Subject: Tape-guided tractor with pallet truck

Dear all,

We make transport equipment for small factories and sell it through dealers. Their customers still walk pallets from store to line. We want a driverless tractor that follows a floor tape and tows a hand pallet truck, supplied as a set. We expect to sell 150 sets a year.

The load is one pallet of 500 kg, 1,000 by 1,200 mm, with 22 mm bottom boards and openings for forks 550 mm wide overall. The forks must go down to 90 mm or lower and rise by at least 100 mm. An operator raises them by hand with no more than 100 N at the grip, also while the truck is coupled. Coupling and uncoupling take no tools, and the truck must then work on its own.

Sites are dry and indoors, with slopes up to 1% and single ridges or dips up to 6 mm. The magnetic tape is 50 mm wide, with bends of 1.5 m radius and 13.56 MHz tags at the stations. Loaded speed should be at least 0.7 m/s. We need five hours between charges, going out loaded and coming back empty.

The coupled set must stand in a 3 m bay. It travels in small goods lifts, so keep it under 250 kg empty.

It has to stop for people and objects in its way, and ISO 3691-4 applies. If it stops dead, even with no charge left, one person must be able to push it aside and steer it.

Dealers do the service with ordinary hand tools. Wheels, bearings and other wearing parts should be ones that they can order anywhere.

Kind regards,
Product management

## Design

**What the train has to pull**

I put the tractor at 110 kg and the truck at 75 kg, so the loaded train weighs 685 kg. A 1% slope takes 67 N, rolling at 2% takes 134 N and starting at 0.2 m/s² takes 137 N: about 340 N at the floor. With a friction of 0.6, the driven wheels must carry 340 / 0.6 = 570 N. The mass limit speaks against ballast, so this load has to come from parts that are needed anyway.

**Couple at the axle, not at the handle**

The truck's share of the pull is about 285 N. Taken at the tiller's grip, 1.1 m up, it would relieve the tractor's front by 285 × 1.1 / 0.465 = 670 N, most of the weight there. I therefore couple to the truck's 25 mm steering axle, 90 mm above the floor, where the loss is 55 N. The tiller stays free for pumping.

When pumped, the tiller swings 70° toward the tractor. A full-height cabinet over the whole 720 mm body would push the truck 420 mm further back and make the train 3.09 m long. So the tall part ends 300 mm from the front, and a battery hood 420 mm high lies behind it. The grip passes over the hood and stops about 50 mm from the tower, an estimate that allows for the leaning steering post. The train is 2.67 m long from bumper rubber to fork tips.

**Steering with two wheels on one swivel**

A single driven and steered wheel needs a separate steering motor and gear. Two driven wheels fixed to the body need castors behind, and the truck's side pull would then swing the tail. I put both driven wheels on a unit that swivels ±90°, steered by their difference in speed, and use fixed rear wheels to hold the tail.

In a 1.5 m bend the unit turns 18°, the hitch 22° of its 60° and the truck's steering 60° of its 90°. The price is that the load rollers run at a radius of about 0.7 m, so the pallet cuts in by 0.8 m.

**Drive and grip**

Each 150 mm wheel has a 200 W, 3,000 rpm gearmotor of 30:1 and an equal-sprocket chain. That gives 100 rpm, or 0.79 m/s. At 85% efficiency each wheel gets 16 N m, and the pair pulls 2 × 16 / 0.075 = 427 N.

Two 168 mm motors in line with the wheels would make the unit wider than the 390 mm body. One ahead of the axle and one behind, facing opposite ways, they fit between side plates 176 mm apart. The chains also let a motor be changed with its wheel left on. It lifts out upward, so the drive unit is lowered first.

Four springs, each pressed 22 mm at 5.1 N/mm, carry 448 N of the body. With some 35 kg of drive unit and carrier below them, the wheels carry about 790 N, enough without ballast.

**Keeping every wheel on the floor**

The unit rocks ±3°, which is 15 mm across its 280 mm track, and slides ±10 mm on four hardened posts. The hitch is the critical place. With the rear wheels on a 6 mm ridge, the body's line at the truck's axle, 1,010 mm behind the drive, moves by 6 × 1,010 / 465 = 13 mm. The yoke floats ±15 mm there.

The yoke's flared slots guide the axle in, and the axle lifts a latch that drops behind it. A ball lock pin holds the latch shut, or open for uncoupling.

**Stopping**

The wheels can brake with 790 × 0.6 = 474 N, or 0.69 m/s². From full speed the train needs 0.45 m, plus reaction. A bumper with that stroke would use up the bay. An infrared sensor therefore slows the train from 3 m and opens the stop circuit at 0.8 m. The bumper, with 40 mm of travel, is meant for 0.15 m/s, which takes 16 mm plus reaction. The switch opens after 2 mm, so relay and brakes have 22 / 150 = 0.15 s, to be measured; if they take longer, the slow speed must drop.

A person stepping on the bar's end with 800 N loads the near rod with 1,000 N, 83 mm ahead of its bush. In a 16 mm rod that is 207 MPa, and about 190 at its 13 mm neck between the bushes, so the rods are C45, which yields above 300.

The mushroom button and bumper switches act on both channels of a safety relay. It cuts the feed to the contactor and to the brakes, which springs then apply, whatever the control board does.

**The truck's lift**

A bought hydraulic unit with a 35 mm ram is also the steering post. Load and frame need about 61 bar with friction, and its overload valve opens at 68 bar. On the 16 mm piston, 61 bar and the return spring make (1,230 + 630) × 35 / 774 = 84 N at the grip, at the stroke's hardest point. A stroke lifts about 8 mm, so full lift takes 15 strokes.

A rocker and two push rods swing the load rollers down. The lever ratios, 38/165 and 135/30, multiply to 1.04, so the forks stay nearly level. With 1,680 N of the payload on each roller, a rod carries about 1,680 × 135 / 30 = 7.6 kN. At the tapped ends of the 24 mm tube this is 30 MPa, and the tube would buckle only near 37 kN.

**Making 150 a year**

No mould or casting die pays its way here. Frames, forks, cabinet and yoke are laser-cut, bent or sawn steel, welded and powder-coated. Pivot bores are reamed in line after welding, because heat moves the plates. Axles, hubs and pins are turned C45.

The chain guards are sintered PA12, which gives curved walls and screw lips in one piece. The guard that carries the tape sensor is aluminium, so that it doesn't bend the tape's field. Drive tyres, the other wheels, 6204 and 6210 bearings, most bushes, chains and clips are catalogue sizes.

**Power and cables**

Two 12 V, 40 Ah lead batteries hold 960 Wh. Mean rolling drag, out and back, is 85 N, or 67 W at speed. With 60% drive efficiency and 35 W for the controls, the train draws about 146 W. From 80% of the rated charge, nearly all that lead batteries give in five hours, that is 5.3 h.

Two motor cables and the tape sensor's lead rise through the king post's 32 mm bore. They are clipped below and on a mast above, and twist over the free length between. Each motor cable unplugs at the motor.

**Assembly and service**

The swivel seat and carrier go on the posts, and the drive unit comes up from below and is held by a locknut. Then come springs, top plate, hitch, the prewired electrical plate and the batteries. The cabinet is lowered last, and its leads are plugged in through the service opening. Four quarter-turn locks hold the service cover and six screws the battery lid, and a chain cover comes off past its wheel.

**Check against the brief**

- Load, 500 kg: to be tested. The sharp inner corner between fork and head is the weak spot, estimated near 100 MPa against 235; its weld toe is inspected after the first load test.
- Pallet fit: to be tested. The forks are 550 mm over, have skids and nose rollers for the 22 mm boards, and suit entry along the pallet's 1,200 mm. Along its 1,000 mm, the load rollers, up to 990 mm from the forks' heel, would land on a bottom board at the far edge. Question to product management: is entry along the 1,200 mm enough, or must the forks be shortened and their rollers moved?
- Fork height: met, 80 to 200 mm at the heel, against 90 mm and a rise of 100 mm; fully raised, the forks stand about 7 mm lower at the load rollers.
- Grip force: met by calculation, 84 N against 100 N.
- Pumping while coupled, use alone: met. The grip stops about 50 mm from the tower, or 35 mm with the hitch turned, and the truck keeps its own tiller, pump and wheels.
- Coupling without tools: not assured. The hanging yoke's upper lips pass only 2.6 mm over the axle, which 0.4 mm of error at the yoke's tail uses up, as can a ridge under the truck. The lips and the latch's nose, which hangs lower still, must be raised, more so with added float. The open latch, now 12 mm below the truck's thrust plate, must still clear it.
- Speed and slope: met by calculation, 0.79 m/s and 427 N against 340 N.
- Ridges and dips: across the whole path: missed. One uses 13 of the 15 mm at rest, starting adds 55 / (4 × 5.1) × 545 / 465 = 3 mm, and braking more. The yoke needs more float, to be worked out and tested. Under one wheel only: missed. A rear wheel on 6 mm tips the body by 1°, and the yoke's slots allow the axle only about 0.4°, so a wheel lifts. Slots and latch need play for more than 1°, to be worked out for the truck's wheels too. Pull: missed on a square edge. There the 74 mm load rollers need 3,360 × 0.65 = 2,200 N against 427 N; momentum carries them over at full speed, but not from rest or at 0.15 m/s. Tandem rollers must be worked out, but they only halve this force. Question to product management: how steep are the ridges' edges, and can square ones be ramped?
- Tape, tags and bends: the joints' angles suffice, with the 0.8 m cut-in; tracking and tag reading are to be tested.
- Length: met, 2.67 m against 3 m.
- Mass: 185 kg estimated. Finished pieces may bring it near 210 kg, which leaves 40 kg for the scanners and heavier batteries; to be weighed.
- Five hours: not assured. At 185 kg 5.3 h is estimated, which nearly empties the batteries. At 210 kg the train, 460 kg on average out and back, drags 90 N and draws 153 W: 768 / 153 = 5.0 h, with nothing left for the scanners. Batteries of more charge must go in, chosen by the scanners' draw and the room under the hood; to be tested.
- Stopping for people, ISO 3691-4: not met as it stands. The obstacle sensor has no declared performance level, and the bumper can't stop full speed. Two safety laser scanners of performance level d, one at each front corner, must replace the sensor and cover the pallet's full width and its 0.8 m cut-in to either side. The truck has no travel brake and pushes the tractor, so braking in bends needs a test.
- Pushing when dead: the key frees the brakes, or hand levers do with no charge. An index plunger locks the swivel straight or at 30° or 60°. It sits behind the service cover, where six screws would call for a tool, so four quarter-turn locks hold this cover. The operator carries their key with the switch key. The force is to be tested.
- Dealer service: partly met. The rear wheels and the truck's steering wheels come off with one screw each; a drive wheel also needs its chain opened and the swivel turned, so that it clears the body. Tyres, bearings and chains can be ordered anywhere. But a motor change means lowering the drive unit, new drive tyres and bearings need a press, and the nose rollers, thrust bush and sprockets are made or altered for this train. So that no dealer needs a press, the spare parts list, still to be drawn up, must have all wheels and load rollers with tyres and bearings pressed in, and the swivel seat with its bearings. Bushes are drawn in with a threaded rod and washers. Question to product management: may the made parts come from us alone?

The changes to yoke, latch and load rollers, the scanners and the larger batteries are not yet in the model that follows, and release waits for them, for the tests above and for product management's answers.

design.py (build123d, millimetres) builds the pieces and their assembly, and ends with product, the parts list, where each made piece names the folder of its shop programs. Its other words: bodies: what moves as one, the first standing still; joins: how the copies of a body hold; joints: a tree, each at 0 in the pose drawn; stops: copies that meet at the end of a range; loops: pins that close a linkage; couples: gears, screws, belts and cables; followers: pushed along until they touch; rolls: how it runs on the floor; springs: their two ends; cables: drawn only; order: each copy with the way it comes from, and how far; show: about six seconds of the product at work; along: threaded on before the wire is fixed; carries: the load of its use; yearly: how many are made in a year; spec: the ratings, loads, sizes and flows of such a product; drives: what moves each axis; tools: tool points with their payload. Part 1 of 5:

FILE: design.py
"""Tape-guided tow tractor with its hand pallet jack. It drives toward -y; y = 0 is the cabinet's lower front."""

import math

from build123d import *


def sin(degrees):
    return math.sin(math.radians(degrees))


def cos(degrees):
    return math.cos(math.radians(degrees))


def tan(degrees):
    return math.tan(math.radians(degrees))


# Fits
PLAY = 0.05  # comes off a shaft that runs in a reamed hole or a bush
TIGHT = 0.04  # goes on a bush that is pressed in
SNUG = 0.02  # comes off the seat of a bearing's outer ring, N7
SLIP = 0.2  # a laser-cut hole or slot over what is welded or located in it
LEAD, BREAK = 0.5, 0.3  # lead-in chamfer, broken edge
END_PLAY = 0.4  # between a clip and what it holds
CLEAR = {3: 3.4, 4: 4.5, 5: 5.5, 6: 6.6, 8: 9, 10: 11}  # clearance holes
PITCH = {3: 0.5, 4: 0.7, 5: 0.8, 6: 1, 8: 1.25, 10: 1.5, 12: 1.5, 16: 2}
CLIPS = {6: (4, 9, 0.7), 12: (9, 18.5, 1.1), 16: (12, 23, 1.3), 20: (19, 24, 1.2), 25: (23.9, 30, 1.2), 45: (42.5, 52, 1.75)}  # by shaft: groove, outside, thickness
BUSH_L, TORSION_BUSH_L, SEAT_SPARE = 20, 30, 1  # ISO 3547 bushes, and how much deeper their seats are
FLANGED_20, FLANGED_16 = (20, 23, 10, 30, 1.5), (16, 18, 16, 24, 1)  # ISO 3547 flanged bushes: bore, outside, length under the flange, flange, its thickness
CLINCH = {4: (5.4, 7.9), 5: (6.4, 8.7)}  # self-clinching nuts: hole, body
B6204, B6210, B51109 = (20, 47, 14), (50, 90, 20), (45, 65, 14)  # bearings: bore, outside, width
WHEEL_SEAT, SWIVEL_SEAT = B6204[1] - SNUG, B6210[1] - SNUG

# Chassis
WIDTH = 390
LENGTH = 720
BAND_Z, BAND_H, BAND_T, BAND_R = 125, 70, 3, 6
DECK_Z = BAND_Z + BAND_H
DECK_T, PLATE_T = 6, 8
SKIN = 1.5  # the cabinet's sheet
LUG, LUG_T, LUG_L, LUG_HOLE, LUG_Y = 25, 10, 40, 15, (90, 330, 630)  # blocks that take the cabinet's screws
LUG_X = WIDTH / 2 - SKIN - 0.5  # the cabinet drops over them with this play, and its sides spring in to them
REAR_Y, REAR_D, REAR_TRACK = 665, 100, 330  # fixed rear wheels
AXLE_TUBE_D, AXLE_TUBE_WALL = 30, 3  # welded between the hangers, it takes the pull of the rear wheels' screws
GLAND_D = 12  # M12 x 1.5 cable glands
DECK_WINDOW, DECK_WINDOW_AT = (95, 145), (102, 498)  # they lighten the deck, and the battery tray covers them

# Cabinet
TOP_Z = 770
CHEST, BELLY_Z, BELLY_ANGLE, BELLY_R = 45, 338, 35, 100  # the chest overhangs the lower front in an S
BROW_Z, BROW_R, PANEL_ANGLE, CROWN_R = 632, 90, 50, 60
TOWER_Y, HOOD_Z, BACK_R, NOOK_R, SEAM_Z = 300, 420, 40, 15, 720  # tower's back and battery hood
FRONT_LINE = [(0, DECK_Z), (0, BELLY_Z, BELLY_R), (-CHEST, BELLY_Z + CHEST / tan(BELLY_ANGLE), BELLY_R), (-CHEST, BROW_Z, BROW_R),
              (-CHEST + (TOP_Z - BROW_Z) * tan(PANEL_ANGLE), TOP_Z, CROWN_R), (TOWER_Y, TOP_Z, BACK_R), (TOWER_Y, SEAM_Z)]
REAR_LINE = [(TOWER_Y, SEAM_Z), (TOWER_Y, HOOD_Z, NOOK_R), (LENGTH, HOOD_Z, BACK_R), (LENGTH, DECK_Z)]
PANEL = Plane((0, -CHEST, BROW_Z), x_dir=(1, 0, 0), z_dir=(0, -cos(PANEL_ANGLE), sin(PANEL_ANGLE)))
WINDOW_W, WINDOW_H, WINDOW_Z, WINDOW_T, WINDOW_LAP = 80, 40, 258, 3, 12
CONTROL_X, BUTTON_S, MUSHROOM_S, DISPLAY_S, KEY_S = 120, 145, 141, 86, 80  # across the panel, and up its slope
BARREL, BARREL_L, BARREL_HOLE = 22, 30, 22.3  # M22 x 1 barrels in the holes of IEC 60947-5-1
DISPLAY, DISPLAY_BODY, DISPLAY_T, SCREEN, SCREEN_X = (160, 66), (136, 54), 5, (80, 35), -30
DISPLAY_STUDS = [(x, s) for x in (-74, 74) for s in (-22, 22)]
GREY_KEYS, RED_KEYS = [(x, s) for x in (25, 40) for s in (-16, 0, 16)], [(60, s) for s in (-16, 0, 16)]
METER, METER_BODY = (46, 32), (42, 27)
BEACON_D, BEACON_H, BEACON_FOOT, BEACON_Y = 55, 60, 22, 215
DOOR, DOOR_OPENING, DOOR_Z = (364, 282), (320, 264), 578  # service cover
DOOR_LOCKS, DOOR_LOCK_D, DOOR_CATCH = [(x, z) for x in (-172, 172) for z in (-125, 125)], 8, 1  # a push shuts them, and a quarter turn of their key draws the catches in
LID, LID_OPENING, LID_Y = (378, 292), (336, 268), 506  # battery lid
LID_SCREWS = [(x, y) for x in (-180, 180) for y in (-130, 0, 130)]
SOCKET_Z, LOOM_Z, LOOM_Y = 300, 330, (400, 620)  # the charging socket, and the clips that keep its cables clear of the batteries
PANEL_CLIP_X, PANEL_CLIP_Y, LEAD_PITCH, LEAD_RISE = 76, 165, 4.2, 4.3  # two clips under the crown carry the panel's leads; three lie side by side in a clip, this far off its wall
ACCESS_D = 12  # plugged holes for the key to the obstacle sensor's tilt screws

# Drive unit: its origin lies on the floor under the swivel
SWIVEL_Y, SWIVEL_RANGE = 200, 90
TRACK, WHEEL_D, WHEEL_W = 280, 150, 40
TYRE_BORE, TYRE_BAND, TYRE_TIGHT, RIM_LIP = 110, 5, 0.1, 3  # press-on tyres, and the lip that they are pressed against
AXLE_Z = WHEEL_D / 2
FRAME_X, FRAME_Y, FRAME_LOW, FRAME_TOP = 96, 160, 25, 125  # side plates: outer face, ends, edges
CROSS_Y, CROSS_LOW, TAB_H, TAB_Z = 32, 45, 40, 85  # cross plates
AXLE_D, AXLE_SHOULDER, JOURNAL_CHAMFER, JOURNAL_SHORT, CAP_D, CAP_T, TAP_DEPTH = 22, FRAME_X - 1, 1, 1.5, 28, 4, 20
HANGER_X = FRAME_X + (REAR_TRACK - TRACK) / 2  # outer face; front and rear wheels take the same spacers
REAR_SHOULDER = AXLE_SHOULDER + HANGER_X - FRAME_X
BEARING_GAP, SHOULDER_D = 10, 41  # between a wheel's two bearings
STACK = B6204[2] + BEARING_GAP / 2  # from a wheel's middle to its bearings' outer faces
CHAIN_PITCH, CHAIN_ROLLER, CHAIN_PLATE, TEETH, SPROCKET_T = 9.525, 6.35, 8.2, 26, 5.3  # ISO 606 06B-1
PITCH_R = CHAIN_PITCH / 2 / sin(180 / TEETH)
MOTOR_Y = 10 * CHAIN_PITCH
HUB_BOSS_D, HUB_BOSS_H, HUB_BOLTS_R, HUB_TAP = 68, 6, 29, 10
SPROCKET_X = TRACK / 2 - WHEEL_W / 2 - HUB_BOSS_H  # the teeth lie just inside this
MOTOR_SIZE, MOTOR_BOLTS, MOTOR_PILOT, MOTOR_SHAFT, MOTOR_TAKE_UP = 90, 104 / math.sqrt(2), 30, 15, 3  # 90 frame gearhead
MOTOR_BOX, MOTOR_BOX_AT, MOTOR_L = (28, 24, 24), (-55, 0, -112), 168  # terminal box and length, behind the flange
MOTOR_SOCKET, MOTOR_SOCKET_D, MOTOR_SOCKET_L, MOTOR_PLUG_D, MOTOR_PLUG_L = (-58, 0, MOTOR_BOX_AT[2] + MOTOR_BOX[2] / 2), 17, 8, 21, 45  # M17 x 1 hybrid connector
BRAKE_D, BRAKE_LEVER_RANGE, LEVER_SWITCH = 72, 90, (18, 20, 42)  # a quarter turn lifts a brake by hand, and opens the switch in this housing
P_CLIP_X, P_CLIP_REACH, P_CLIP_T = 66, 11, 1  # the clips that hold the cables to the cross plates: screw, and from it to the cable
KEY_W, KEY_L, KEY_Z = 5, 20, 30  # DIN 6885 A
CASE_R, CASE_T, CASE_SPLIT = FRAME_TOP - AXLE_Z, 2.5, 62  # chain guard and cover, which part this far from the axle
CASE_GAP, CASE_LOW, CASE_HIGH = 7, 22.5, 38  # from the side plate to their inner edge, the guard's outer edge and the cover's face
CASE_SCREWS_Y, CASE_TAP = (-MOTOR_Y - 24, -MOTOR_Y + 24, -20, 20), 8
ROCKER_Z, ROCKER_RANGE, ROCKER_D = 105, 3, FLANGED_20[0]
FOOT_D, FOOT_TOP, NECK_D, KING_BORE, KING_BORE_Z, CABLE_PORT_D, CABLE_PORT_Z = 70, 128, 58, 32, 132, 24, 148  # king post
FOOT_FLAT = CROSS_Y - FLANGED_20[4] - END_PLAY
PORT_BUSH_L, PORT_BUSH_WALL = 16, 1.5  # they line the cable ports
FOOT_Z = ROCKER_Z - (ROCKER_Z - AXLE_Z - AXLE_D / 2 - (FOOT_D / 2 - LEAD) * sin(ROCKER_RANGE)) / cos(ROCKER_RANGE)  # the foot meets the axle at full rock
GUARD_W, GUARD_LOW, GUARD_TOP, GUARD_T, GUARD_SCREWS_Z, GUARD_TAP = 296, 20, 68, 3, (34, 56), 10
GUARD_WINDOW, GUARD_WINDOW_X = (34, 24), 118
SENSOR, SENSOR_Z, SENSOR_SCREWS_X, SENSOR_SLOT_Z = (150, 25, 28), 30, 55, 46

# Swivel and suspension
TRAVEL = 10
SEAT_D, SEAT_FLANGE_D, SEAT_FLANGE_T, SEAT_BOLTS, SEAT_SHOULDER_D = 110, 150, 10, 92, 82
CARRIER_Z = DECK_Z + TRAVEL + SEAT_FLANGE_T
SEAT_TOP = CARRIER_Z + PLATE_T
SEAT_LOW = SEAT_TOP - 2 * B6210[2] - BEARING_GAP
ARM_Z, ARM_T, ARM_R, KEYWAY_W, KEYWAY_DEPTH = SEAT_TOP + BEARING_GAP, 6, 80, 8, 3  # the stop arm is a half disc
LOCKNUT_D, LOCKNUT_H = 70, 14  # KMK 10
KING_TOP = ARM_Z + ARM_T + LOCKNUT_H + 2
RELIEF_D, RELIEF_W, RELIEF_Z, KING_PITCH = 47.6, 4, ARM_Z - 6, 1.5
COLLAR_D, COLLAR_H, STOP_COLLAR_Y, ARCH_X = 20, 18, -72, 95  # one collar stops the swivel both ways, and two carry the arch over the stop arm
ARCH_Z, ARCH_T, ARCH_BORE = SEAT_TOP + COLLAR_H, 6, 76
INDEX_R, INDEX_STEP, INDEX_HOLES, INDEX_PIN_D, INDEX_STROKE = 68, 30, 5, 8, 8  # the plunger locks the swivel straight or turned, for pushing by hand
INDEX_D, INDEX_PITCH, INDEX_THREAD, INDEX_L = 16, 1.5, 26, 40  # M16 x 1.5
PROXIMITY_X, PROXIMITY_Y, PROXIMITY_L = 48, COLLAR_D / 2 + 3, 45  # both sensors see the stop arm within 4 degrees of straight; beyond, only that of the side to which it has turned
POST_X, POST_Y, POST_D = 90, 68, 16  # h6 linear shaft; the posts line up with their bushes before their screws are tightened
POSTS = [(x * POST_X, y * POST_Y) for x in (-1, 1) for y in (-1, 1)]
BUSH_D, BUSH_H, BUSH_FLANGE_D, BUSH_FLANGE_T, BUSH_BOLTS_R, BUSH_SINK = 32, 103, 54, 8, 21.5, 5.1  # long flanged linear ball bush; full pull puts 28 N m on each
BUSH_Z = CARRIER_Z - BUSH_FLANGE_T
BRIDGE_Z, BRIDGE_HOLE, BRIDGE_RIM, BRIDGE_WEB = BUSH_Z + BUSH_H + TRAVEL, 50, 20, 84  # the top plate
SPRING_Z = SEAT_TOP
SPRING = dict(wire=4, outer=44, active_coils=8, free_length=119, fitted_length=BRIDGE_Z - SPRING_Z)
MAST_X, MAST_T, MAST_H, MAST_FOOT, MAST_HEAD_W, MAST_SCREWS_X = 60, 3, 190, (50, BRIDGE_WEB / 2), 70, (20, 40)  # it grips the cables that twist with the swivel
MAST_CLIPS = [(8 + 22 * k, MAST_H - 10) for k in range(3)]

# Bumper
BUMPER_W, BUMPER_H, BUMPER_Z = 540, 36, 109  # centred on the body
BUMPER_TUBE, BUMPER_WALL, BUMPER_R, RUBBER_D, PLUG_T = 30, 2, 3, 18, 3
RUBBER_SECTION = [[(-wall, wall - BUMPER_H / 2), (-wall, BUMPER_H / 2 - wall), (wall - RUBBER_D, BUMPER_H / 2 - wall, r), (wall - RUBBER_D, wall - BUMPER_H / 2, r)] for wall, r in ((0, 15), (4, 9))]
BUMPER_TRAVEL = 40  # the rubber is then still ahead of the chest
BRACKET_T, BRACKET_Y, BRACKET_Z, BRACKET_LUG_Y, BRACKET_TOP = 25, (-5, 65), (94, BAND_Z - 2), (8, 76), 150  # solid blocks; a lug rises inside the band
BRACKET_SCREW, BRACKET_SCREWS = 10, [(y, 138) for y in (20, 64)]
POCKET_D, POCKET_L, GUIDE_BUSH = 21.5, 25, (16, 18, 15)  # the spring's pocket, and an ISO 3547 bush at each end of the bore behind it
GUIDE_BUSH_Y = (BRACKET_Y[0] + POCKET_L, BRACKET_Y[1] - GUIDE_BUSH[2])
ROD_D, ROD_X = GUIDE_BUSH[0], WIDTH / 2 - BAND_T - BRACKET_T / 2  # a step of 800 N on the bar's end bends the near rod to 210 MPa
ROD_HEAD_D, ROD_HEAD_L, ROD_HEAD_OUT, ROD_PIN_D, ROD_TAIL = 25, 28, 3, 6, 5  # the head is pinned in the tube, and stands out behind it
ROD_HEAD_Y = BRACKET_Y[0] - BUMPER_TRAVEL
BUMPER_Y = ROD_HEAD_Y - ROD_HEAD_OUT - BUMPER_TUBE / 2  # the tube's middle
ROD_WINDOW, ROD_SLOT = 10, (-0.5, 3.5)  # the room that heads and right pin need when one end of the bar is pushed right in
ROD_PIN_HOLE = ROD_PIN_D + 0.5  # it also passes the spring pin before this is driven in
SWITCH_D, SWITCH_Y, SWITCH_Z = 12, (GUIDE_BUSH_Y[0] + BRACKET_Y[1]) / 2, BUMPER_Z + ROD_D / 2 + 2  # M12 x 1, upright between the bushes
ROD_NECK_D, ROD_NECK_W, ROD_NECK_ANGLE = ROD_D - 3, 2.6, 30  # its flank lifts the switch's plunger
BUMPER_SPRING = dict(wire=1.6, outer=20.5, active_coils=10, free_length=88, fitted_length=BUMPER_TRAVEL + POCKET_L)

# Supply and controls
BATTERY, BATTERY_Y, POLE_X, POLE_Y, POLE_H = (165, 197, 170), 504, 50, -78, 6
GALV_T, STRAP_W, PAD_L, PAD_T, PAD_SQUEEZE = 2, 40, 180, 6, 2
STRAP_H = BATTERY[2] + PAD_T - PAD_SQUEEZE
STRAP_Y, STRAP_SCREW_Y, STRAP_TOE = (BATTERY[1] / 2 + y for y in (1.5, 16, 26))
BREAKER, BREAKER_EARS, BREAKER_KNOB, BREAKER_SPINDLE, BREAKER_RANGE = (84, 48, 34), 62, 30, 8, 90  # on the strap; its quarter-turn knob stands through the lid
EPLATE_W, EPLATE_H, EPLATE_Y, EPLATE_FLANGE, EPLATE_SCREWS_X = 340, 490, 100, 28, (-110, 0, 110)
EPLATE = Plane((0, EPLATE_Y, DECK_Z), x_dir=(-1, 0, 0), z_dir=(0, 1, 0))  # its rear face, seen from the service cover
EPLATE_FOOT_Y = EPLATE_Y - 18
DRIVER, DRIVER_AT, DRIVER_EARS = (80, 120, 35), [(120, 324), (-120, 324)], 132
CONTACTOR_AT, FUSE_AT, TERMINAL_AT, SOUNDER_AT, RELAY_AT = (-35, 338), (35, 338), (0, 270), (146, 442), (-145, 442)
PASS_AT, PASS_D, LEAD_CLIP_AT = (0, 160), 32, (56, 195)  # the cable hole, which passes an eight-pole plug, and the clips for the swivel sensors' leads
CONTACTOR_EARS, FUSE_EARS, TERMINAL_EARS, SOUNDER_EARS, RELAY_EARS, EAR_T = 76, 76, 104, 56, 76, 3
STAY_W, STAY_X, STAY_TOP, STAY_FOOT_Y, STAY_TAB = 20, 150, 228, 318, (12, 22)  # two stays from the plate to the deck: their screws, and from these to tip and bend
STAY_LINE = [(STAY_FOOT_Y + STAY_TAB[0], 0), (STAY_FOOT_Y - STAY_TAB[1], 0, 2 * EAR_T), (EPLATE_Y, STAY_TOP - STAY_TAB[1], 2 * EAR_T), (EPLATE_Y, STAY_TOP + STAY_TAB[0])]
BOARD, BOARD_T, BOARD_AT, BOARD_HOLES, STANDOFF_H = (200, 100), 1.6, (0, 436), [(x, y) for x in (-94, 0, 94) for y in (-28, 28)], 10
PLUG_ROW, PLUG_H = 43, 11
PLUG_SERIES = {"PH": (2, 3.9, 4.5, 8), "XH": (2.5, 4.9, 5.75, PLUG_H), "VH": (3.96, 3.9, 8.5, 16.5)}  # JST: pitch, length beyond the pins, width, mated height
PLUG_AMPS = {"PH": 2, "XH": 3, "VH": 10}
HEADER_PIN_Y, VH_HOLE_D = 0.525, 1.7  # from a header's middle to its pins, and the holes for the pins of JST VH
PLUGS = {  # headers on the control board: series, poles, x, y
    **{name: (series, poles, x, PLUG_ROW) for name, series, poles, x in (
        ("relay in", "XH", 7, -86), ("relay out", "XH", 6, -64), ("meter", "XH", 2, -46), ("stop", "XH", 3, -32), ("beacon", "XH", 2, -18), ("mushroom", "XH", 4, -2),
        ("display", "PH", 4, 16), ("supply", "VH", 2, 32), ("key", "VH", 4, 50), ("start", "PH", 6, 70), ("sounder", "XH", 2, 88))},
    **{name: (series, poles, x, -PLUG_ROW) for name, series, poles, x in (
        ("right driver", "XH", 8, -85), ("right brake", "XH", 5, -65), ("right bumper", "XH", 4, -50), ("coil", "XH", 5, -35), ("guide", "PH", 5, -20), ("obstacle", "PH", 8, 0),
        ("reader", "PH", 4, 20), ("charge", "PH", 2, 35), ("left bumper", "XH", 4, 50), ("left brake", "XH", 5, 65), ("left driver", "XH", 8, 85))},
    "right swivel": ("XH", 3, -76, 20), "left swivel": ("XH", 3, 76, 20)}
POLE_WORDS = {2: "Two", 3: "Three", 4: "Four", 5: "Five", 6: "Six", 7: "Seven", 8: "Eight"}
PLUG_NAMES = {(series, poles): f"{POLE_WORDS[poles]}-pole " + ("plug" if series == "XH" else f"{series} plug") for series, poles, x, y in sorted(PLUGS.values())}
EYE, EYE_Y, EYE_SCREWS_X = (76, 44, 36), 31, 20  # obstacle sensor
READER, READER_Y, READER_Z, READER_SCREWS_X, READER_CABLE = (100, 70, 22), 480, 45, 38, (110, 360)
SPACER_D, SPACER_WALL, SPACER_L = 20, 5, DECK_Z - DECK_T - READER_Z - READER[2]

# Hitch
HITCH_Y, HITCH_Z, HITCH_RANGE, HITCH_FLOAT, HITCH_PIN_D = 785, 90, 60, 15, 20
HITCH_PLATE_T, HITCH_PLATE_Z, HITCH_BOLTS = 12, (36, 180), [(x, z) for x in (-56, 56) for z in (-11, 11)]
KNUCKLE, KNUCKLE_L, FLOAT_Y = 45, 88, 45  # a square bar that turns on the hitch pin; the yoke rises and falls on its cross pin
EAR_GAP, YOKE_GAP = (KNUCKLE + 2 * bush[4] + 1 for bush in (FLANGED_20, FLANGED_16))
CLEVIS_W, CLEVIS_H, CLEVIS_NOSE, BACK_H, BACK_T = 204, EAR_GAP + 2 * PLATE_T, 23, 80, 10
BACK_Y = LENGTH + HITCH_PLATE_T + BACK_T - HITCH_Y
YOKE_X, YOKE_TOP, YOKE_LOW, YOKE_TAIL, TAIL_R = YOKE_GAP / 2 + PLATE_T, 17, -30, 65, 3
MOUTH_Y, MOUTH_Z, LIP = (14, 48), 32, 5  # the slot's flare, behind the axle's seat; with the yoke hanging, its upper lip still clears the axle
WEB_Y, WEB_W, TONGUE_Y, TONGUE_TIP = 150, 76, (90, 135), 24  # the web runs on under the axle as a pointed tongue, which finds the gap between the jack's wheels
STOP_D, STOP_ARM, HITCH_STOP_L = 25, 68, CLEVIS_H + 10
HITCH_STOP = ((YOKE_X + STOP_D / 2) * cos(HITCH_RANGE) + STOP_ARM * sin(HITCH_RANGE), STOP_ARM * cos(HITCH_RANGE) - (YOKE_X + STOP_D / 2) * sin(HITCH_RANGE))
LATCH_L, LATCH_T, LATCH_X, LATCH_TOP, LATCH_HEEL, LATCH_FOOT = 110, 5, YOKE_X + 0.5, 44, 15, (50, 70)
HOOK_Z, HOOK_W, RAMP_ANGLE = -12, 6, 38
LOCK_D, LOCK_ARM, LOCK_GRIP, LOCK_EYE_R, LATCH_OPEN = 10, 60, 80, 13, 15  # the ball lock pin through the latch's tail holds it shut, or open at this angle
LOCK_HOLE = LOCK_D + 1
LATCH_RANGE = math.degrees(math.asin((-YOKE_LOW - LOCK_EYE_R) / LOCK_ARM))  # the tail meets the web

# Pallet jack: its origin lies on the floor under the steering axis
JACK_Y, STEER_RANGE = 1210, 90  # far enough back for the hand on the tiller to clear the cabinet
YOKE_L = JACK_Y - HITCH_Y
FLOAT_RANGE = math.degrees(math.asin(HITCH_FLOAT / (YOKE_L - FLOAT_Y)))
JACK_W, FORK_Z = 550, 150
FORK_LOW, FORK_HIGH = 80, 200
FORK_L, FORK_W, FORK_H, FORK_T, NOSE_H, RIB_X, RIB_H = 1150, 160, 60, 4, 30, 30, 40
FORK_X = (JACK_W - FORK_W) / 2
NOSE_R = FORK_W / 2 - 2 * FORK_T
HEAD_Y, HEAD_T, HEAD_X, HEAD_KNEE, HEAD_H, HEAD_ANGLE, HEAD_FLANGE = 200, 6, 250, 43, 338, 32, 115  # the top of the A frame
FORK_END = HEAD_Y + HEAD_T + FORK_L
CHEEK_T, HEEL_H, HEEL_L = 10, 50, 125
CHEEK_TAIL = 300  # runs on inside the fork and carries its bending
HEAD_CAP_T, HEAD_CAP_W, HEAD_CAP_R = 20, 136, 40
HEAD_CAP_NECK = 88  # the pump's ears swing past it when the forks are down
HEAD_RIB_H, HEAD_RIB_IN = 50, 6  # ties the cap to both flanges, this far behind their edges
BRACE_Z, BRACE_END, BRACE_WAIST, BRACE_COPE = 70, 25, (200, 65), 10  # the A frame's cross bar keeps the forks parallel; its waist, long and deep, clears the wheels
SOCKET_D, SOCKET_H, SOCKET_SPIGOT, SOCKET_BORE, SOCKET_DEPTH, SOCKET_SCREW_Z = 56, 22, 50, 38, 20, 8.5
BALL_D, BALL_SEAT = 19, 19
SOCKET_Z0 = FORK_Z + HEAD_H - SOCKET_H
BALL_Z = SOCKET_Z0 + BALL_SEAT
JACK_WHEEL_D, JACK_WHEEL_W, JACK_WHEEL_X, JACK_AXLE_D, AXLE_PIN_D = 180, 50, 67, 25, 6
SHAFT_Y, SHAFT_Z, SHAFT_D, TORSION_D, LIFT_ARM_T = 165, FORK_Z + 14, 25, 38, 20  # the rocker
THRUST_Z, THRUST_T, THRUST_X, THRUST_W, THRUST_BORE, THRUST_PIN_Z = 186, 15, 138, 130, 50, 154
PIN_D, EYE_W, EYE_D = 16, 19, 28
CLEVIS_GAP = EYE_W + 1
PIN_GRIP = CLEVIS_GAP + 2 * PLATE_T
LIFT_ARM_X = THRUST_X + PIN_GRIP - LIFT_ARM_T / 2
LIFT_ARM_L, ROCKER_ANGLE = math.hypot(SHAFT_Y, SHAFT_Z - THRUST_PIN_Z), math.degrees(math.atan2(SHAFT_Z - THRUST_PIN_Z, SHAFT_Y))
CRANK, LEVER, LEVER_BACK = 38, 30, 15  # the crank is square to the lift arm; the roller arm's lever leans back
PIVOT_Y, PIVOT_Z, PIVOT_TUBE_D, ROLLER_ARM = 1060, FORK_Z - 47, 28, 135
LIFT_HUB_R, ROLLER_HUB_R = 28, 21  # the push rods' pins pass beside these hubs
BOSS_D, BOSS_L, BOSS_PIN_D = 26, 14, 5  # inside the fork's walls; a spring pin locks the flush fork pin in one
BOSS_X = (FORK_W - BOSS_L) / 2 - FORK_T
ROLLER_D, ROLLER_W, SHIM_T, ROLLER_PLAY = 74, 88, 2, 1
ROLLER_GAP = ROLLER_W + 2 * SHIM_T + ROLLER_PLAY
ROLLER_ANGLE = math.degrees(math.asin((PIVOT_Z - ROLLER_D / 2) / ROLLER_ARM))
ROLLER_Y = PIVOT_Y + ROLLER_ARM * cos(ROLLER_ANGLE)
CRANK_PIN = (SHAFT_Y + CRANK * sin(ROCKER_ANGLE), SHAFT_Z - CRANK * cos(ROCKER_ANGLE))
LEVER_PIN = (PIVOT_Y + LEVER * sin(ROLLER_ANGLE - LEVER_BACK), PIVOT_Z + LEVER * cos(ROLLER_ANGLE - LEVER_BACK))
ROD_SPAN = math.dist(CRANK_PIN, LEVER_PIN)
ROD_ANGLE = math.degrees(math.asin((LEVER_PIN[1] - CRANK_PIN[1]) / ROD_SPAN))
PUSH_ROD_D, PUSH_ROD_WALL, PUSH_ROD_L, PUSH_ROD_TAP, EYE_BOLT_L = 24, 5, 800, 36, 80
FORK_WINDOW = (PIVOT_Y - 70, PIVOT_Y + 178, 116)  # from, to, width; the push rod's lock nut runs in it too
NOSE_ROLLER_D, NOSE_ROLLER_W, NOSE_ROLLER_Y, NOSE_PIN_D, NOSE_CLEAR = 36, 40, PIVOT_Y + 200, 12, 6  # with the forks down it clears the floor by this
NOSE_ROLLER_Z = FORK_Z - FORK_LOW + NOSE_CLEAR + NOSE_ROLLER_D / 2
SKID_R, SKID_ANGLE, SKID_TIP, SKID_GAP = 16, 15, FORK_END - 12, NOSE_ROLLER_W + 1  # the skids lead it on to a pallet's 22 mm bottom board, EN 13698
PUMP_Z, TANK_D, TANK_TOP, BLOCK_W, BLOCK_H, RAM_D = THRUST_Z + THRUST_T + B51109[2], 80, 390, 50, 30, 35
RAM_TOP, RAM_L, RAM_COLLAR = BALL_Z - 3, 188, 8
STEER_STOP, STEER_STOP_L = (60, BLOCK_W / 2 + STOP_D / 2), 45

# Tiller: its origin lies on its pivot
TILLER_Y, TILLER_Z, TILLER_RANGE = -90, 385, 70
TILLER_TOP, STEM, STEM_WALL, STEM_R = 1170 - TILLER_Z, 40, 2, 4
STEM_LOW, FOOT_T, EAR_X, EAR_W = 35, 6, 26.5, 10
TILLER_PIN_D, EAR_PIN_D, EAR_PIN_L = 20, 4, 36
FAIRLEAD_D, FAIRLEAD_BELL, FAIRLEAD_LEAN = 9, 5, TILLER_RANGE / 2  # the tiller pin's hole passes the release chain with its adjuster, and is locked at mid stroke
LOOP_D, LOOP_WALL, LOOP_X, LOOP_H, LOOP_R, LOOP_ANGLE, LOOP_IN, LOOP_HOLE = 20, 2, 177, 152, 45, 20, 14, 22.5
LOOP_Z = TILLER_TOP - 11
LOOP_HOLE_Z = LOOP_Z - LOOP_H - (LOOP_X - STEM / 2 + STEM_WALL / 2) * tan(LOOP_ANGLE)
FINGER_X, FINGER_Z, FINGER_L, FINGER_W, FINGER_T, FINGER_DROOP, FINGER_RANGE, FINGER_EYE = -8, 700, 125, 12, 5, 25, 45, 14
SLOT_W, FINGER_PIN_D = 6, 6
SLOT_Z = [FINGER_Z + (STEM / 2 - FINGER_X) * tan(a) + way * (FINGER_W / 2 / cos(a) - math.sqrt(SLOT_W**2 - FINGER_T**2) / 2)
          for a, way in ((-FINGER_DROOP, -1), (FINGER_RANGE - FINGER_DROOP, 1))]  # the slot's ends stop the lever
NEUTRAL, DETENT_R, DETENT_ANGLE, DETENT_HOLE, DETENT_BALL, SECTOR_R = FINGER_RANGE / 2, 20, 30, 3.5, 4.5, 24  # a ball holds the lever at raise and at neutral
DETENT_SINK = DETENT_BALL / 2 - math.sqrt(DETENT_BALL**2 - DETENT_HOLE**2) / 2
DETENT_AT = (FINGER_X + DETENT_R * cos(DETENT_ANGLE), FINGER_Z + DETENT_R * sin(DETENT_ANGLE))
EYE_AT = (FINGER_X + FINGER_EYE * cos(FINGER_DROOP), FINGER_Z - FINGER_EYE * sin(FINGER_DROOP))
PULL_SCREW, PULL_ACCESS_D = (5.5, 4, 8.5, 2.4, 6), 10  # DIN 923 M4: shoulder, its length, head, its height, thread; and the hole in the stem through which it is driven
PULL_W, PULL_T, PULL_L, PULL_END, PULL_HOLE, PULL_SLOT = 10, 3, 570, 6, 4, (541, 558)  # the release rod; its slot and the chain's hole count from its eye
PULL_GUIDE_D, PULL_GUIDE_Z, RELEASE_CHAIN_W = 4, 150, 7  # the spring pin in that slot, and the width of the 2 mm link chain
PULL_LEAN = math.degrees(math.atan2(EYE_AT[0], EYE_AT[1] - PULL_GUIDE_Z))
RIVET_NUT = (8, 11, 15, 14, 1)  # M8
CAM_ARM, CAM_ANGLE, CAM_D, CAM_PIN_D, STOP_BAR = 36, 20, 22, 12, (30, 23)  # the roller that works the piston
CAM = (-CAM_ARM * cos(CAM_ANGLE), CAM_ARM * sin(CAM_ANGLE))
PISTON_Y, PISTON_D, PISTON_CAP_D, PISTON_CAP_H = TILLER_Y - 31, 16, 38, 16
PISTON_END_D, PISTON_END_L, PISTON_SCREW_Z = 12, 10, 5
PISTON_CAP_Z = TILLER_Z + CAM[1] - CAM_D / 2 - PISTON_CAP_H
PUMP_SPRING = dict(wire=5, outer=38, active_coils=12, free_length=146, fitted_length=PISTON_CAP_Z - PUMP_Z - BLOCK_H)
RELEASE_TRAVEL = FINGER_EYE * (sin(FINGER_DROOP) + sin(FINGER_RANGE - FINGER_DROOP))
RELEASE_TOP, ADJUSTER_IN, ADJUSTER_L = PUMP_Z + BLOCK_H + 20, 10, 45  # the release pin is turned this far on to the chain's M5 eye bolt

PINS = {  # ground pins with a clip at each end: diameter, grip
    "Rocker shaft": (ROCKER_D, 2 * (CROSS_Y + FLANGED_20[2])), "Hitch pin": (HITCH_PIN_D, CLEVIS_H), "Float pin": (PIN_D, 2 * YOKE_X), "Latch pin": (PIN_D, 2 * (LATCH_X + LATCH_T)),
    "Torsion shaft": (SHAFT_D, 2 * HEAD_X), "Link pin": (PIN_D, PIN_GRIP), "Nose pin": (NOSE_PIN_D, SKID_GAP + 2 * FORK_T),
    "Roller axle": (B6204[0], ROLLER_GAP + 2 * PLATE_T), "Tiller pin": (TILLER_PIN_D, 2 * (EAR_X + EAR_W)), "Cam pin": (CAM_PIN_D, STEM + 2 * FOOT_T),
    "Lever pin": (FINGER_PIN_D, STEM)}
PIN_END = 4  # of pin beyond the inner face of its clip
FORK_PIN_L = FORK_W - 1

ON_Z = (Align.CENTER, Align.CENTER, Align.MIN)
UNDER_Z = (Align.CENTER, Align.CENTER, Align.MAX)
CUT = Mode.SUBTRACT


# Sketch helpers

def path(corners, closed=False):
    """Lines and arcs through corners (u, v) or (u, v, radius)."""
    spots, turns, edges = [Vector(*c[:2]) for c in corners], [], []
    for k, (here, corner) in enumerate(zip(spots, corners)):
        if len(corner) < 3:
            turns.append([here])
            continue
        back, on = (spots[k - 1] - here).normalized(), (spots[(k + 1) % len(spots)] - here).normalized()
        half, r = back.get_angle(on) / 2, corner[2]
        turns.append([here + back * r / tan(half), here + (back + on).normalized() * (r / sin(half) - r), here + on * r / tan(half)])
    for k, turn in enumerate(turns):
        if (k or closed) and (turn[0] - turns[k - 1][-1]).length > 1e-6:
            edges.append(Edge.make_line(turns[k - 1][-1], turn[0]))
        if len(turn) == 3:
            edges.append(Edge.make_three_point_arc(*turn))
    return edges


def outline(corners):
    return Face(Wire(path(corners, closed=True)))


def mirrored(corners):
    """An outline from its right half."""
    return outline([*corners, *[(-c[0], *c[1:]) for c in reversed(corners) if c[0]]])


def strip(corners, t):
    """The section of a bent sheet: one face follows the corners, and the metal lies t to their left."""
    spots = [Vector(*c[:2]) for c in corners]
    lefts = [Vector(0, 0, 1).cross(b - a).normalized() for a, b in zip(spots, spots[1:])]
    other = []
    for here, corner, a, b in zip(spots, corners, [lefts[0], *lefts], [*lefts, lefts[-1]]):
        there = here + (a + b) * t / (1 + a.dot(b))
        other.append((there.X, there.Y, *[r - t * math.copysign(1, a.cross(b).Z) for r in corner[2:]]))
    return outline([*corners, *reversed(other)])


def flange(a, b, height, t):
    """A flange bent up from the edge a to b of a plate on z = 0, which lies left of that edge; inside radius t."""
    along = Vector(*b) - Vector(*a)
    across = Plane(Vector(*a), x_dir=along.cross(Vector(0, 0, 1)), z_dir=-along)
    return Solid.extrude(across * strip([(0, 0), (2 * t, 0, 2 * t), (2 * t, height)], t), along)


def link(length, r0, r1):
    """A lever's outline from a round end at the origin to one on +u."""
    lean = math.degrees(math.asin((r0 - r1) / length))
    a, b = Vector(r0 * sin(lean), r0 * cos(lean)), Vector(length + r1 * sin(lean), r1 * cos(lean))
    a2, b2 = Vector(a.X, -a.Y), Vector(b.X, -b.Y)
    return Face(Wire([Edge.make_line(a2, b2), Edge.make_three_point_arc(b2, (length + r1, 0), b), Edge.make_line(b, a), Edge.make_three_point_arc(a, (-r0, 0), a2)]))


def rims(part, d, *heights):
    """The circles of diameter d about Z, at these heights or at any."""
    return [e for e in part.edges().filter_by(GeomType.CIRCLE) if abs(2 * e.radius - d) < 1e-3 and math.hypot(e.arc_center.X, e.arc_center.Y) < 1e-3
            and (not heights or any(abs(e.arc_center.Z - z) < 1e-3 for z in heights))]


def drilled(d, depth):
    """A blind hole down from z = 0, with the drill's point."""
    return Solid.revolve(Plane.XZ * outline([(0, 0), (0, -depth - d / 2 / tan(59)), (d / 2, -depth), (d / 2, 0)]), 360, Axis.Z)


def tapped(d, depth):
    """A blind thread down from z = 0, drilled four pitches deeper."""
    return drilled(d - PITCH[d], depth + 4 * PITCH[d]) + Solid.make_cylinder(d / 2, depth, Plane.XY.offset(-depth))


def square(size):
    return [(x * size / 2, y * size / 2) for x in (-1, 1) for y in (-1, 1)]


def pair(x, *rest):
    return [(-x, *rest), (x, *rest)]


# Families of pieces

def sleeve(bore, outside, length, lead=LEAD):
    with BuildPart() as part:
        Cylinder(outside / 2, length, align=ON_Z)
        Hole(bore / 2)
        if lead:
            chamfer(part.edges().filter_by(GeomType.CIRCLE), lead)
    return part.part


def bushed(bore, seat_d, seat_l, outside, length):
    """A tube with a seat for an ISO 3547 bush in each end."""
    with BuildPart() as part:
        Cylinder(outside / 2, length, align=ON_Z)
        Hole(bore / 2)
        with Locations(Rot(180, 0, 0), Pos(0, 0, length)):
            add(drilled(seat_d, seat_l + SEAT_SPARE), mode=CUT)
        chamfer(rims(part, outside) + rims(part, seat_d, 0, length), LEAD)
    return part.part


def coil(spring):
    return sleeve(spring["outer"] - 2 * spring["wire"], spring["outer"], spring["fitted_length"], lead=0)


def groove_width(d):
    return CLIPS[d][2] + (0.05 if d < 20 else 0.1)  # DIN 6799 on the small pins, DIN 471 on the large


def pin(name):
    d, grip = PINS[name]
    with BuildPart() as part:
        Cylinder((d - PLAY) / 2, grip + 2 * (END_PLAY + PIN_END))
        chamfer(part.edges().filter_by(GeomType.CIRCLE), LEAD)
        with BuildSketch(*[Plane.XY.offset(s * (grip / 2 + END_PLAY + CLIPS[d][2] / 2)) for s in (-1, 1)]):
            Circle(d / 2)
            Circle(CLIPS[d][0] / 2, mode=CUT)
        extrude(amount=groove_width(d) / 2, both=True, mode=CUT)
    return part.part


def axle(d, shoulder, wheel_x, cross_hole=0):
    """A fixed axle whose journals end short of the outer bearings' faces, so that the caps clamp the inner rings."""
    end = wheel_x + STACK - JOURNAL_SHORT
    with BuildPart() as part:
        Cylinder((d - PLAY) / 2, 2 * shoulder)
        Cylinder(B6204[0] / 2, 2 * end)  # 6204 seats
        chamfer(rims(part, B6204[0], -end, end), JOURNAL_CHAMFER)
        chamfer(rims(part, d - PLAY), BREAK)
        with Locations(Pos(0, 0, end), Pos(0, 0, -end) * Rot(180, 0, 0)):
            add(tapped(8, TAP_DEPTH), mode=CUT)
        if cross_hole:
            Cylinder(cross_hole / 2, d, rotation=(90, 0, 0), mode=CUT)
    return part.part


def lever(length, r0, r1, t, hole0, hole1):
    """A flat lever along +y from the origin."""
    with BuildPart() as part:
        with BuildSketch(Plane.YZ):
            add(link(length, r0, r1))
            Circle(hole0 / 2, mode=CUT)
            with Locations((length, 0)):
                Circle(hole1 / 2, mode=CUT)
        extrude(amount=t / 2, both=True)
    return part.part


def cover(size, screws, hole, vents, knob_y=None):
    with BuildPart() as part:
        with BuildSketch():
            RectangleRounded(*size, 10)
            with Locations(screws):
                Circle(hole / 2, mode=CUT)
            with Locations((0, size[1] / 4)), GridLocations(80, 12, 3, vents):
                SlotOverall(64, 4, mode=CUT)
            if knob_y is not None:
                with Locations((0, knob_y)):
                    Circle(BREAKER_KNOB / 2 + 3, mode=CUT)
        extrude(amount=SKIN)
    return part.part


def band(screws):
    """Half of the base band, its origin at the foot of its end face."""
    with BuildPart() as part:
        with BuildSketch():
            add(strip([(-WIDTH / 2, LENGTH / 2), (-WIDTH / 2, 0, BAND_R), (WIDTH / 2, 0, BAND_R), (WIDTH / 2, LENGTH / 2)], BAND_T))
        extrude(amount=BAND_H)
        for y, z in screws:
            with Locations((0, y, z - BAND_Z)):
                Cylinder(CLEAR[BRACKET_SCREW] / 2, WIDTH, rotation=(0, 90, 0), mode=CUT)
    return part.part


# Chassis

DECK_TAPS = [*[(x, EPLATE_FOOT_Y) for x in EPLATE_SCREWS_X], *pair(EYE_SCREWS_X, EYE_Y), *pair(READER_SCREWS_X, READER_Y),
             (0, BATTERY_Y - STRAP_SCREW_Y), (0, BATTERY_Y + STRAP_SCREW_Y), *pair(STAY_X, STAY_FOOT_Y)]
DECK_GLANDS = [*pair(ROD_X, SWITCH_Y), READER_CABLE]


def make_deck():
    with BuildPart() as part:
        with BuildSketch():
            with Locations((0, LENGTH / 2)):
                RectangleRounded(WIDTH - 2 * BAND_T, LENGTH - 2 * BAND_T, BAND_R - BAND_T + 1)
            with Locations((0, SWIVEL_Y)):
                Circle(SEAT_D / 2 + 4, mode=CUT)
                with Locations(POSTS):
                    Circle(CLEAR[8] / 2, mode=CUT)
            with Locations(pair(*DECK_WINDOW_AT)):
                RectangleRounded(*DECK_WINDOW, 20, mode=CUT)
            with Locations(DECK_GLANDS):
                Circle(GLAND_D / 2, mode=CUT)
            with Locations(DECK_TAPS):
                Circle(6 / 2, mode=CUT)
        extrude(amount=-DECK_T)
    return part.part


def make_front_band():
    return band(BRACKET_SCREWS)


def make_rear_band():
    return band([])


def make_lug():
    """Its mitred top leads the cabinet on."""
    with BuildPart() as part:
        with BuildSketch(Plane.XZ):
            add(outline([(0, 0), (LUG_T, 0), (LUG_T, LUG + LUG_T), (0, LUG)]))
        extrude(amount=LUG_L / 2, both=True)
        with Locations(Plane.YZ * Pos(0, LUG_HOLE)):
            Hole(6 / 2)
    return part.part

def make_hanger():
    """Carries the rear axle, at its origin, and reaches under the band to the hitch plate."""
    top, back, under = DECK_Z - DECK_T - REAR_D / 2, LENGTH - REAR_Y, BAND_Z - REAR_D / 2 - 0.5
    with BuildPart() as part:
        with BuildSketch(Plane.YZ):
            add(outline([(-80, top), (-22, -24, 24), (back, -14), (back, under), (back - BAND_T - 0.5, under), (back - BAND_T - 0.5, top)]))
            Circle(AXLE_D / 2, mode=CUT)
            with Locations((-4, 84)):
                Circle(32, mode=CUT)
        extrude(amount=PLATE_T / 2, both=True)
    return part.part


AXLE_TUBE_L = 2 * (HANGER_X - PLATE_T)


def make_axle_tube():
    """With it, the wheel screws clamp bearings, spacers and hangers as one solid stack; the axle's shoulders stay clear."""
    return sleeve(AXLE_TUBE_D - 2 * AXLE_TUBE_WALL, AXLE_TUBE_D, AXLE_TUBE_L, lead=0)


def make_hitch_plate():
    low, high = (z - HITCH_Z for z in HITCH_PLATE_Z)
    with BuildPart() as part:
        with BuildSketch(Plane.XZ):
            add(mirrored([(HANGER_X + 8, low, 8), (HANGER_X + 8, high, 8)]))
            with Locations((0, high - 28)):
                SlotOverall(2 * HANGER_X - 70, 26, mode=CUT)
            with Locations(HITCH_BOLTS):
                Circle(10 / 2, mode=CUT)
        extrude(amount=-HITCH_PLATE_T)
    return part.part


# Cabinet: its front and back share the chassis' origin, and its sides do in y and z; the covers and the window are centred on their own

def make_cabinet_side():
    with BuildPart() as part:
        with BuildSketch(Plane.YZ):
            add(outline([*FRONT_LINE[:-1], *REAR_LINE[1:]]))
            with Locations([(y, DECK_Z + LUG_HOLE) for y in LUG_Y]):
                Circle(CLEAR[6] / 2, mode=CUT)
            with Locations((EYE_Y, WINDOW_Z)):
                Circle(ACCESS_D / 2, mode=CUT)
        extrude(amount=SKIN / 2, both=True)
    return part.part


def make_cabinet_front():
    with BuildPart() as part:
        with BuildSketch(Plane.YZ):
            add(strip(FRONT_LINE, -SKIN))
        extrude(amount=WIDTH / 2 - SKIN, both=True)
        with BuildSketch(PANEL):
            with Locations(*pair(CONTROL_X, BUTTON_S), (0, MUSHROOM_S), (-CONTROL_X, KEY_S)):
                Circle(BARREL_HOLE / 2)
            with Locations((0, DISPLAY_S)):
                RectangleRounded(DISPLAY_BODY[0] + 0.6, DISPLAY_BODY[1] + 0.6, 1)
                with Locations(DISPLAY_STUDS):
                    Circle(CLEAR[4] / 2)
            with Locations((CONTROL_X, KEY_S)):
                RectangleRounded(METER_BODY[0] + 0.4, METER_BODY[1] + 0.4, 1)
        with BuildSketch(Plane.XZ):
            with Locations((0, WINDOW_Z)):
                RectangleRounded(WINDOW_W, WINDOW_H, 2)
        with BuildSketch(Plane.XY.offset(TOP_Z)):
            with Locations((0, BEACON_Y)):
                Circle(BARREL_HOLE / 2)
        extrude(amount=2 * SKIN, both=True, mode=CUT)
    return part.part


def make_cabinet_back():
    with BuildPart() as part:
        with BuildSketch(Plane.YZ):
            add(strip(REAR_LINE, -SKIN))
        extrude(amount=WIDTH / 2 - SKIN, both=True)
        for face, opening, screws, hole in ((Plane.XZ.shift_origin((0, 0, DOOR_Z)).offset(-TOWER_Y), DOOR_OPENING, DOOR_LOCKS, DOOR_LOCK_D + SLIP),
                                            (Plane((0, LID_Y, HOOD_Z)), LID_OPENING, LID_SCREWS, CLINCH[5][0])):
            with BuildSketch(face):
                RectangleRounded(*opening, 10)
                with Locations(screws):
                    Circle(hole / 2)
        with BuildSketch(Plane.XZ.offset(-LENGTH)):
            with Locations((0, SOCKET_Z)):
                Circle(BARREL_HOLE / 2)
        extrude(amount=2 * SKIN, both=True, mode=CUT)
    return part.part


def make_service_cover():
    """Its holes are notched, so that the locks' catches pass it and grip the cabinet."""
    with BuildPart() as part:
        add(cover(DOOR, DOOR_LOCKS, DOOR_LOCK_D + SLIP, 5))
        with Locations(DOOR_LOCKS):
            Box(DOOR_LOCK_D + 2 * DOOR_CATCH + 2 * SLIP, 4 + 2 * SLIP, 4 * SKIN, mode=CUT)
    return part.part


def make_battery_lid():
    return cover(LID, LID_SCREWS, CLEAR[5], 3, knob_y=BATTERY_Y - LID_Y)


def make_window():
    with BuildPart() as part:
        with BuildSketch():
            RectangleRounded(WINDOW_W + 2 * WINDOW_LAP, WINDOW_H + 2 * WINDOW_LAP, 4)
        extrude(amount=WINDOW_T)
    return part.part


# Drive unit

CASE_TAPS_Y = sorted({s * y for y in CASE_SCREWS_Y for s in (-1, 1)})


def make_side_plate():
    """Each end takes a gearmotor from above; the slots tension its chain."""
    shoulder = MOTOR_Y + MOTOR_SIZE / 2 + 5
    with BuildPart() as part:
        with BuildSketch(Plane.YZ):
            add(mirrored([(FRAME_Y, FRAME_LOW, 3), (FRAME_Y, GUARD_TOP), (shoulder, GUARD_TOP + 15), (shoulder, FRAME_TOP, 6)]))
            with Locations((0, AXLE_Z)):
                Circle(AXLE_D / 2, mode=CUT)
            with Locations(pair(CROSS_Y + PLATE_T / 2, TAB_Z)):
                Rectangle(PLATE_T + SLIP, TAB_H + SLIP, mode=CUT)
            with Locations(pair(MOTOR_Y, AXLE_Z)):
                with Locations((0, FRAME_TOP - AXLE_Z)):
                    SlotCenterToCenter(2 * (FRAME_TOP - AXLE_Z), MOTOR_PILOT + 2 * MOTOR_TAKE_UP, rotation=90, mode=CUT)
                with Locations(square(MOTOR_BOLTS)):
                    SlotCenterToCenter(2 * MOTOR_TAKE_UP, CLEAR[6], mode=CUT)
        extrude(amount=PLATE_T / 2, both=True)
        with Locations([Pos(0, -FRAME_Y, z) * Rot(90, 0, 0) for z in GUARD_SCREWS_Z]):
            add(tapped(4, GUARD_TAP), mode=CUT)
        with Locations([(0, y, FRAME_TOP) for y in CASE_TAPS_Y]):
            add(tapped(4, CASE_TAP), mode=CUT)
    return part.part


def make_cross_plate():
    with BuildPart() as part:
        with BuildSketch(Plane.XZ):
            add(mirrored([(FRAME_X - PLATE_T, CROSS_LOW), (FRAME_X - PLATE_T, FRAME_TOP)]))
            with Locations((0, TAB_Z)):
                Rectangle(2 * FRAME_X - 2, TAB_H)
            with Locations((0, ROCKER_Z)):
                Circle(FLANGED_20[1] / 2, mode=CUT)  # ISO 3547 bush
        extrude(amount=PLATE_T / 2, both=True)
        with Locations(pair(P_CLIP_X, 0, FRAME_TOP)):
            add(tapped(4, CASE_TAP), mode=CUT)
    return part.part


def make_wheel_axle():
    return axle(AXLE_D, AXLE_SHOULDER, TRACK / 2)


def make_rear_axle():
    return axle(AXLE_D, REAR_SHOULDER, REAR_TRACK / 2)


def make_axle_spacer():
    return sleeve(B6204[0] + SLIP, CAP_D, TRACK / 2 - STACK - FRAME_X)


def make_bearing_spacer():
    return sleeve(B6204[0] + SLIP, CAP_D, BEARING_GAP)


def make_end_cap():
    return sleeve(CLEAR[8], CAP_D, CAP_T)


def make_drive_hub():
    back, face = -WHEEL_W / 2 - HUB_BOSS_H, WHEEL_W / 2 + RIM_LIP
    with BuildPart() as part:
        Cylinder((TYRE_BORE + TYRE_TIGHT) / 2, WHEEL_W)  # seat of a 150 / 40 - 110 press-on tyre
        with Locations((0, 0, WHEEL_W / 2)):
            Cylinder(TYRE_BORE / 2 + RIM_LIP, RIM_LIP, align=ON_Z)
        Cylinder(HUB_BOSS_D / 2, -back, align=UNDER_Z)
        Hole(SHOULDER_D / 2)
        with Locations([(0, 0, s * (BEARING_GAP + WHEEL_W) / 2) for s in (-1, 1)]):
            Cylinder(WHEEL_SEAT / 2, WHEEL_W, mode=CUT)  # 6204 seats
        chamfer(rims(part, WHEEL_SEAT, back, face) + rims(part, HUB_BOSS_D, back) + rims(part, TYRE_BORE + 2 * RIM_LIP, face), LEAD)
        chamfer(rims(part, TYRE_BORE + TYRE_TIGHT, -WHEEL_W / 2), JOURNAL_CHAMFER)
        with Locations(Pos(0, 0, back) * Rot(180, 0, 0)), PolarLocations(HUB_BOLTS_R, 4):
            add(tapped(5, HUB_TAP), mode=CUT)
    return part.part


def lap(start, end, screws):
    """The lip by which a chain guard or cover is screwed to the side plate's top edge."""
    with BuildPart() as part:
        with BuildSketch(Plane.XY.offset(CASE_R)):
            add(outline([(CASE_GAP, start), (CASE_GAP, end), (-PLATE_T - 1, end, 3), (-PLATE_T - 1, start, 3)]))
            with Locations([(-PLATE_T / 2, y) for y in screws]):
                Circle(CLEAR[4] / 2, mode=CUT)
        extrude(amount=CASE_T)
    return part.part


def make_chain_guard():
    """Shuts the gap between wheel and side plate; its origin lies on the axle, in the plate's outer face."""
    start = 0.5 - CASE_SPLIT
    with BuildPart() as part:
        with BuildSketch(Plane.YZ.offset(CASE_GAP)):
            add(strip([(start, CASE_R), (CASE_R, CASE_R, CASE_R), (CASE_R, -CASE_R, CASE_R), (start, -CASE_R)], CASE_T))
        extrude(amount=CASE_LOW - CASE_GAP)
        add(lap(start, CASE_SCREWS_Y[3] + 7, CASE_SCREWS_Y[2:]))
    return part.part


def make_chain_cover():
    """Comes off sideways past the wheel, and bares the chain's joining link and the motor's screws."""
    with BuildPart() as part:
        with BuildSketch(Plane.YZ.offset(CASE_GAP)):
            SlotCenterToCenter(2 * MOTOR_Y, 2 * (CASE_R + CASE_T))
        extrude(amount=CASE_HIGH - CASE_GAP)
        chamfer(part.edges().group_by(Axis.X)[-1], 13)
        offset(amount=-CASE_T, openings=part.faces().sort_by(Axis.X)[0])
        split(bisect_by=Plane.XZ.offset(CASE_SPLIT))
        Cylinder(WHEEL_D / 2 + 3, 4 * CASE_HIGH, rotation=(0, 90, 0), mode=CUT)
        add(lap(CASE_SCREWS_Y[0] - 7, -CASE_SPLIT, CASE_SCREWS_Y[:2]))
    return part.part


def make_king_post():
    """Hollow for the cables; it rocks on its foot's cross bore and turns in two 6210 bearings."""
    with BuildPart() as part:
        with BuildSketch(Plane.XZ):
            r, relief = B6210[0] / 2, RELIEF_D / 2
            add(outline([(0, FOOT_Z), (FOOT_D / 2, FOOT_Z), (FOOT_D / 2, FOOT_TOP), (NECK_D / 2, FOOT_TOP), (NECK_D / 2, SEAT_LOW), (r, SEAT_LOW), (r, RELIEF_Z),
                         (relief, RELIEF_Z), (relief, RELIEF_Z + RELIEF_W), (r, RELIEF_Z + RELIEF_W), (r, KING_TOP), (0, KING_TOP)]))
        revolve(axis=Axis.Z)
        chamfer(rims(part, FOOT_D) + rims(part, NECK_D, SEAT_LOW), LEAD)
        chamfer(rims(part, B6210[0], KING_TOP), KING_PITCH)
        with Locations((0, 0, KING_TOP)):
            Hole(KING_BORE / 2, KING_TOP - KING_BORE_Z)
        chamfer(rims(part, KING_BORE, KING_TOP), KING_PITCH)
        with Locations([(0, s * (FOOT_FLAT + 10), FOOT_Z) for s in (-1, 1)]):
            Box(FOOT_D, 20, FOOT_TOP - FOOT_Z, align=ON_Z, mode=CUT)
        with Locations((0, 0, ROCKER_Z)):
            Cylinder(ROCKER_D / 2, FOOT_D, rotation=(90, 0, 0), mode=CUT)
        with Locations((0, 0, CABLE_PORT_Z)):
            Cylinder(CABLE_PORT_D / 2, FOOT_D, rotation=(0, 90, 0), mode=CUT)
        with BuildSketch(Plane.XZ.offset(-B6210[0] / 2)):
            with Locations((0, KING_TOP)):
                SlotCenterToCenter(2 * (KING_TOP - ARM_Z), KEYWAY_W, rotation=90)
        extrude(amount=KEYWAY_DEPTH, mode=CUT)
    return part.part


def make_guard():
    """Aluminium, so as not to bend the tape's field; the slots set the sensor's height."""
    with BuildPart() as part:
        with BuildSketch(Plane.XZ):
            add(mirrored([(GUARD_W / 2, GUARD_LOW, 10), (GUARD_W / 2, GUARD_TOP, 3)]))
            with Locations(pair(GUARD_WINDOW_X, (GUARD_LOW + GUARD_TOP) / 2)):
                RectangleRounded(*GUARD_WINDOW, 8, mode=CUT)
            with Locations([p for z in GUARD_SCREWS_Z for p in pair(FRAME_X - PLATE_T / 2, z)]):
                Circle(CLEAR[4] / 2, mode=CUT)
            with Locations(pair(SENSOR_SCREWS_X, SENSOR_SLOT_Z)):
                SlotCenterToCenter(16, CLEAR[4], rotation=90, mode=CUT)
        extrude(amount=GUARD_T)
    return part.part


# Swivel and suspension

def make_swivel_seat():
    with BuildPart() as part:
        with BuildSketch(Plane.XZ):
            bore, shoulder, flange_z = SWIVEL_SEAT / 2, SEAT_SHOULDER_D / 2, CARRIER_Z - SEAT_FLANGE_T  # 6210 seats
            add(outline([(bore, SEAT_LOW), (SEAT_D / 2, SEAT_LOW), (SEAT_D / 2, flange_z), (SEAT_FLANGE_D / 2, flange_z), (SEAT_FLANGE_D / 2, CARRIER_Z), (SEAT_D / 2, CARRIER_Z),
                         (SEAT_D / 2, SEAT_TOP), (bore, SEAT_TOP), (bore, SEAT_TOP - B6210[2]), (shoulder, SEAT_TOP - B6210[2]), (shoulder, SEAT_LOW + B6210[2]), (bore, SEAT_LOW + B6210[2])]))
        revolve(axis=Axis.Z)
        chamfer(rims(part, SWIVEL_SEAT, SEAT_LOW, SEAT_TOP) + rims(part, SEAT_D, SEAT_LOW, SEAT_TOP) + rims(part, SEAT_FLANGE_D), LEAD)
        with Locations([(x, y, CARRIER_Z) for x, y in square(SEAT_BOLTS)]):
            Hole(8 / 2)
    return part.part


def make_swivel_spacer():
    return sleeve(B6210[0] + SLIP, NECK_D, BEARING_GAP)


def make_stop_arm():
    """Its tongue lies in the king post's keyway. Its straight edges meet the stop collar and pass under the swivel sensors, and its holes take the index plunger."""
    with BuildPart() as part:
        with BuildSketch():
            Circle(ARM_R)
            with Locations((0, COLLAR_D / 2)):
                Rectangle(2 * ARM_R, 2 * ARM_R, align=(Align.CENTER, Align.MAX), mode=CUT)
            Circle(LOCKNUT_D / 2)
            Circle((B6210[0] + SLIP) / 2, mode=CUT)
            with Locations((0, B6210[0] / 2)):
                Rectangle(KEYWAY_W - SLIP, 2 * (KEYWAY_DEPTH - SLIP))
            with PolarLocations(INDEX_R, INDEX_HOLES, 90 - INDEX_STEP * (INDEX_HOLES // 2), INDEX_STEP * INDEX_HOLES):
                Circle(INDEX_PIN_D / 2 + SLIP, mode=CUT)
        extrude(amount=ARM_T)
    return part.part


COLLARS = [(0, STOP_COLLAR_Y), *pair(ARCH_X, 0)]
BUSH_BOLTS = square(BUSH_BOLTS_R * math.sqrt(2))


def make_stop_collar():
    return sleeve(CLEAR[8], COLLAR_D, COLLAR_H)


def make_swivel_arch():
    """It holds the index plunger and the two swivel sensors over the stop arm."""
    end = ARCH_X + COLLAR_D / 2 + 2
    with BuildPart() as part:
        with BuildSketch():
            add(mirrored([(end, -12, 10), (end, 12, 10), (18, INDEX_R + 18, 20)]))
            Circle(ARCH_BORE / 2, mode=CUT)
            for spots, d in ((COLLARS[1:], CLEAR[8]), (pair(PROXIMITY_X, PROXIMITY_Y), SWITCH_D), ([(0, INDEX_R)], INDEX_D)):
                with Locations(spots):
                    Circle(d / 2, mode=CUT)
        extrude(amount=ARCH_T)
    return part.part
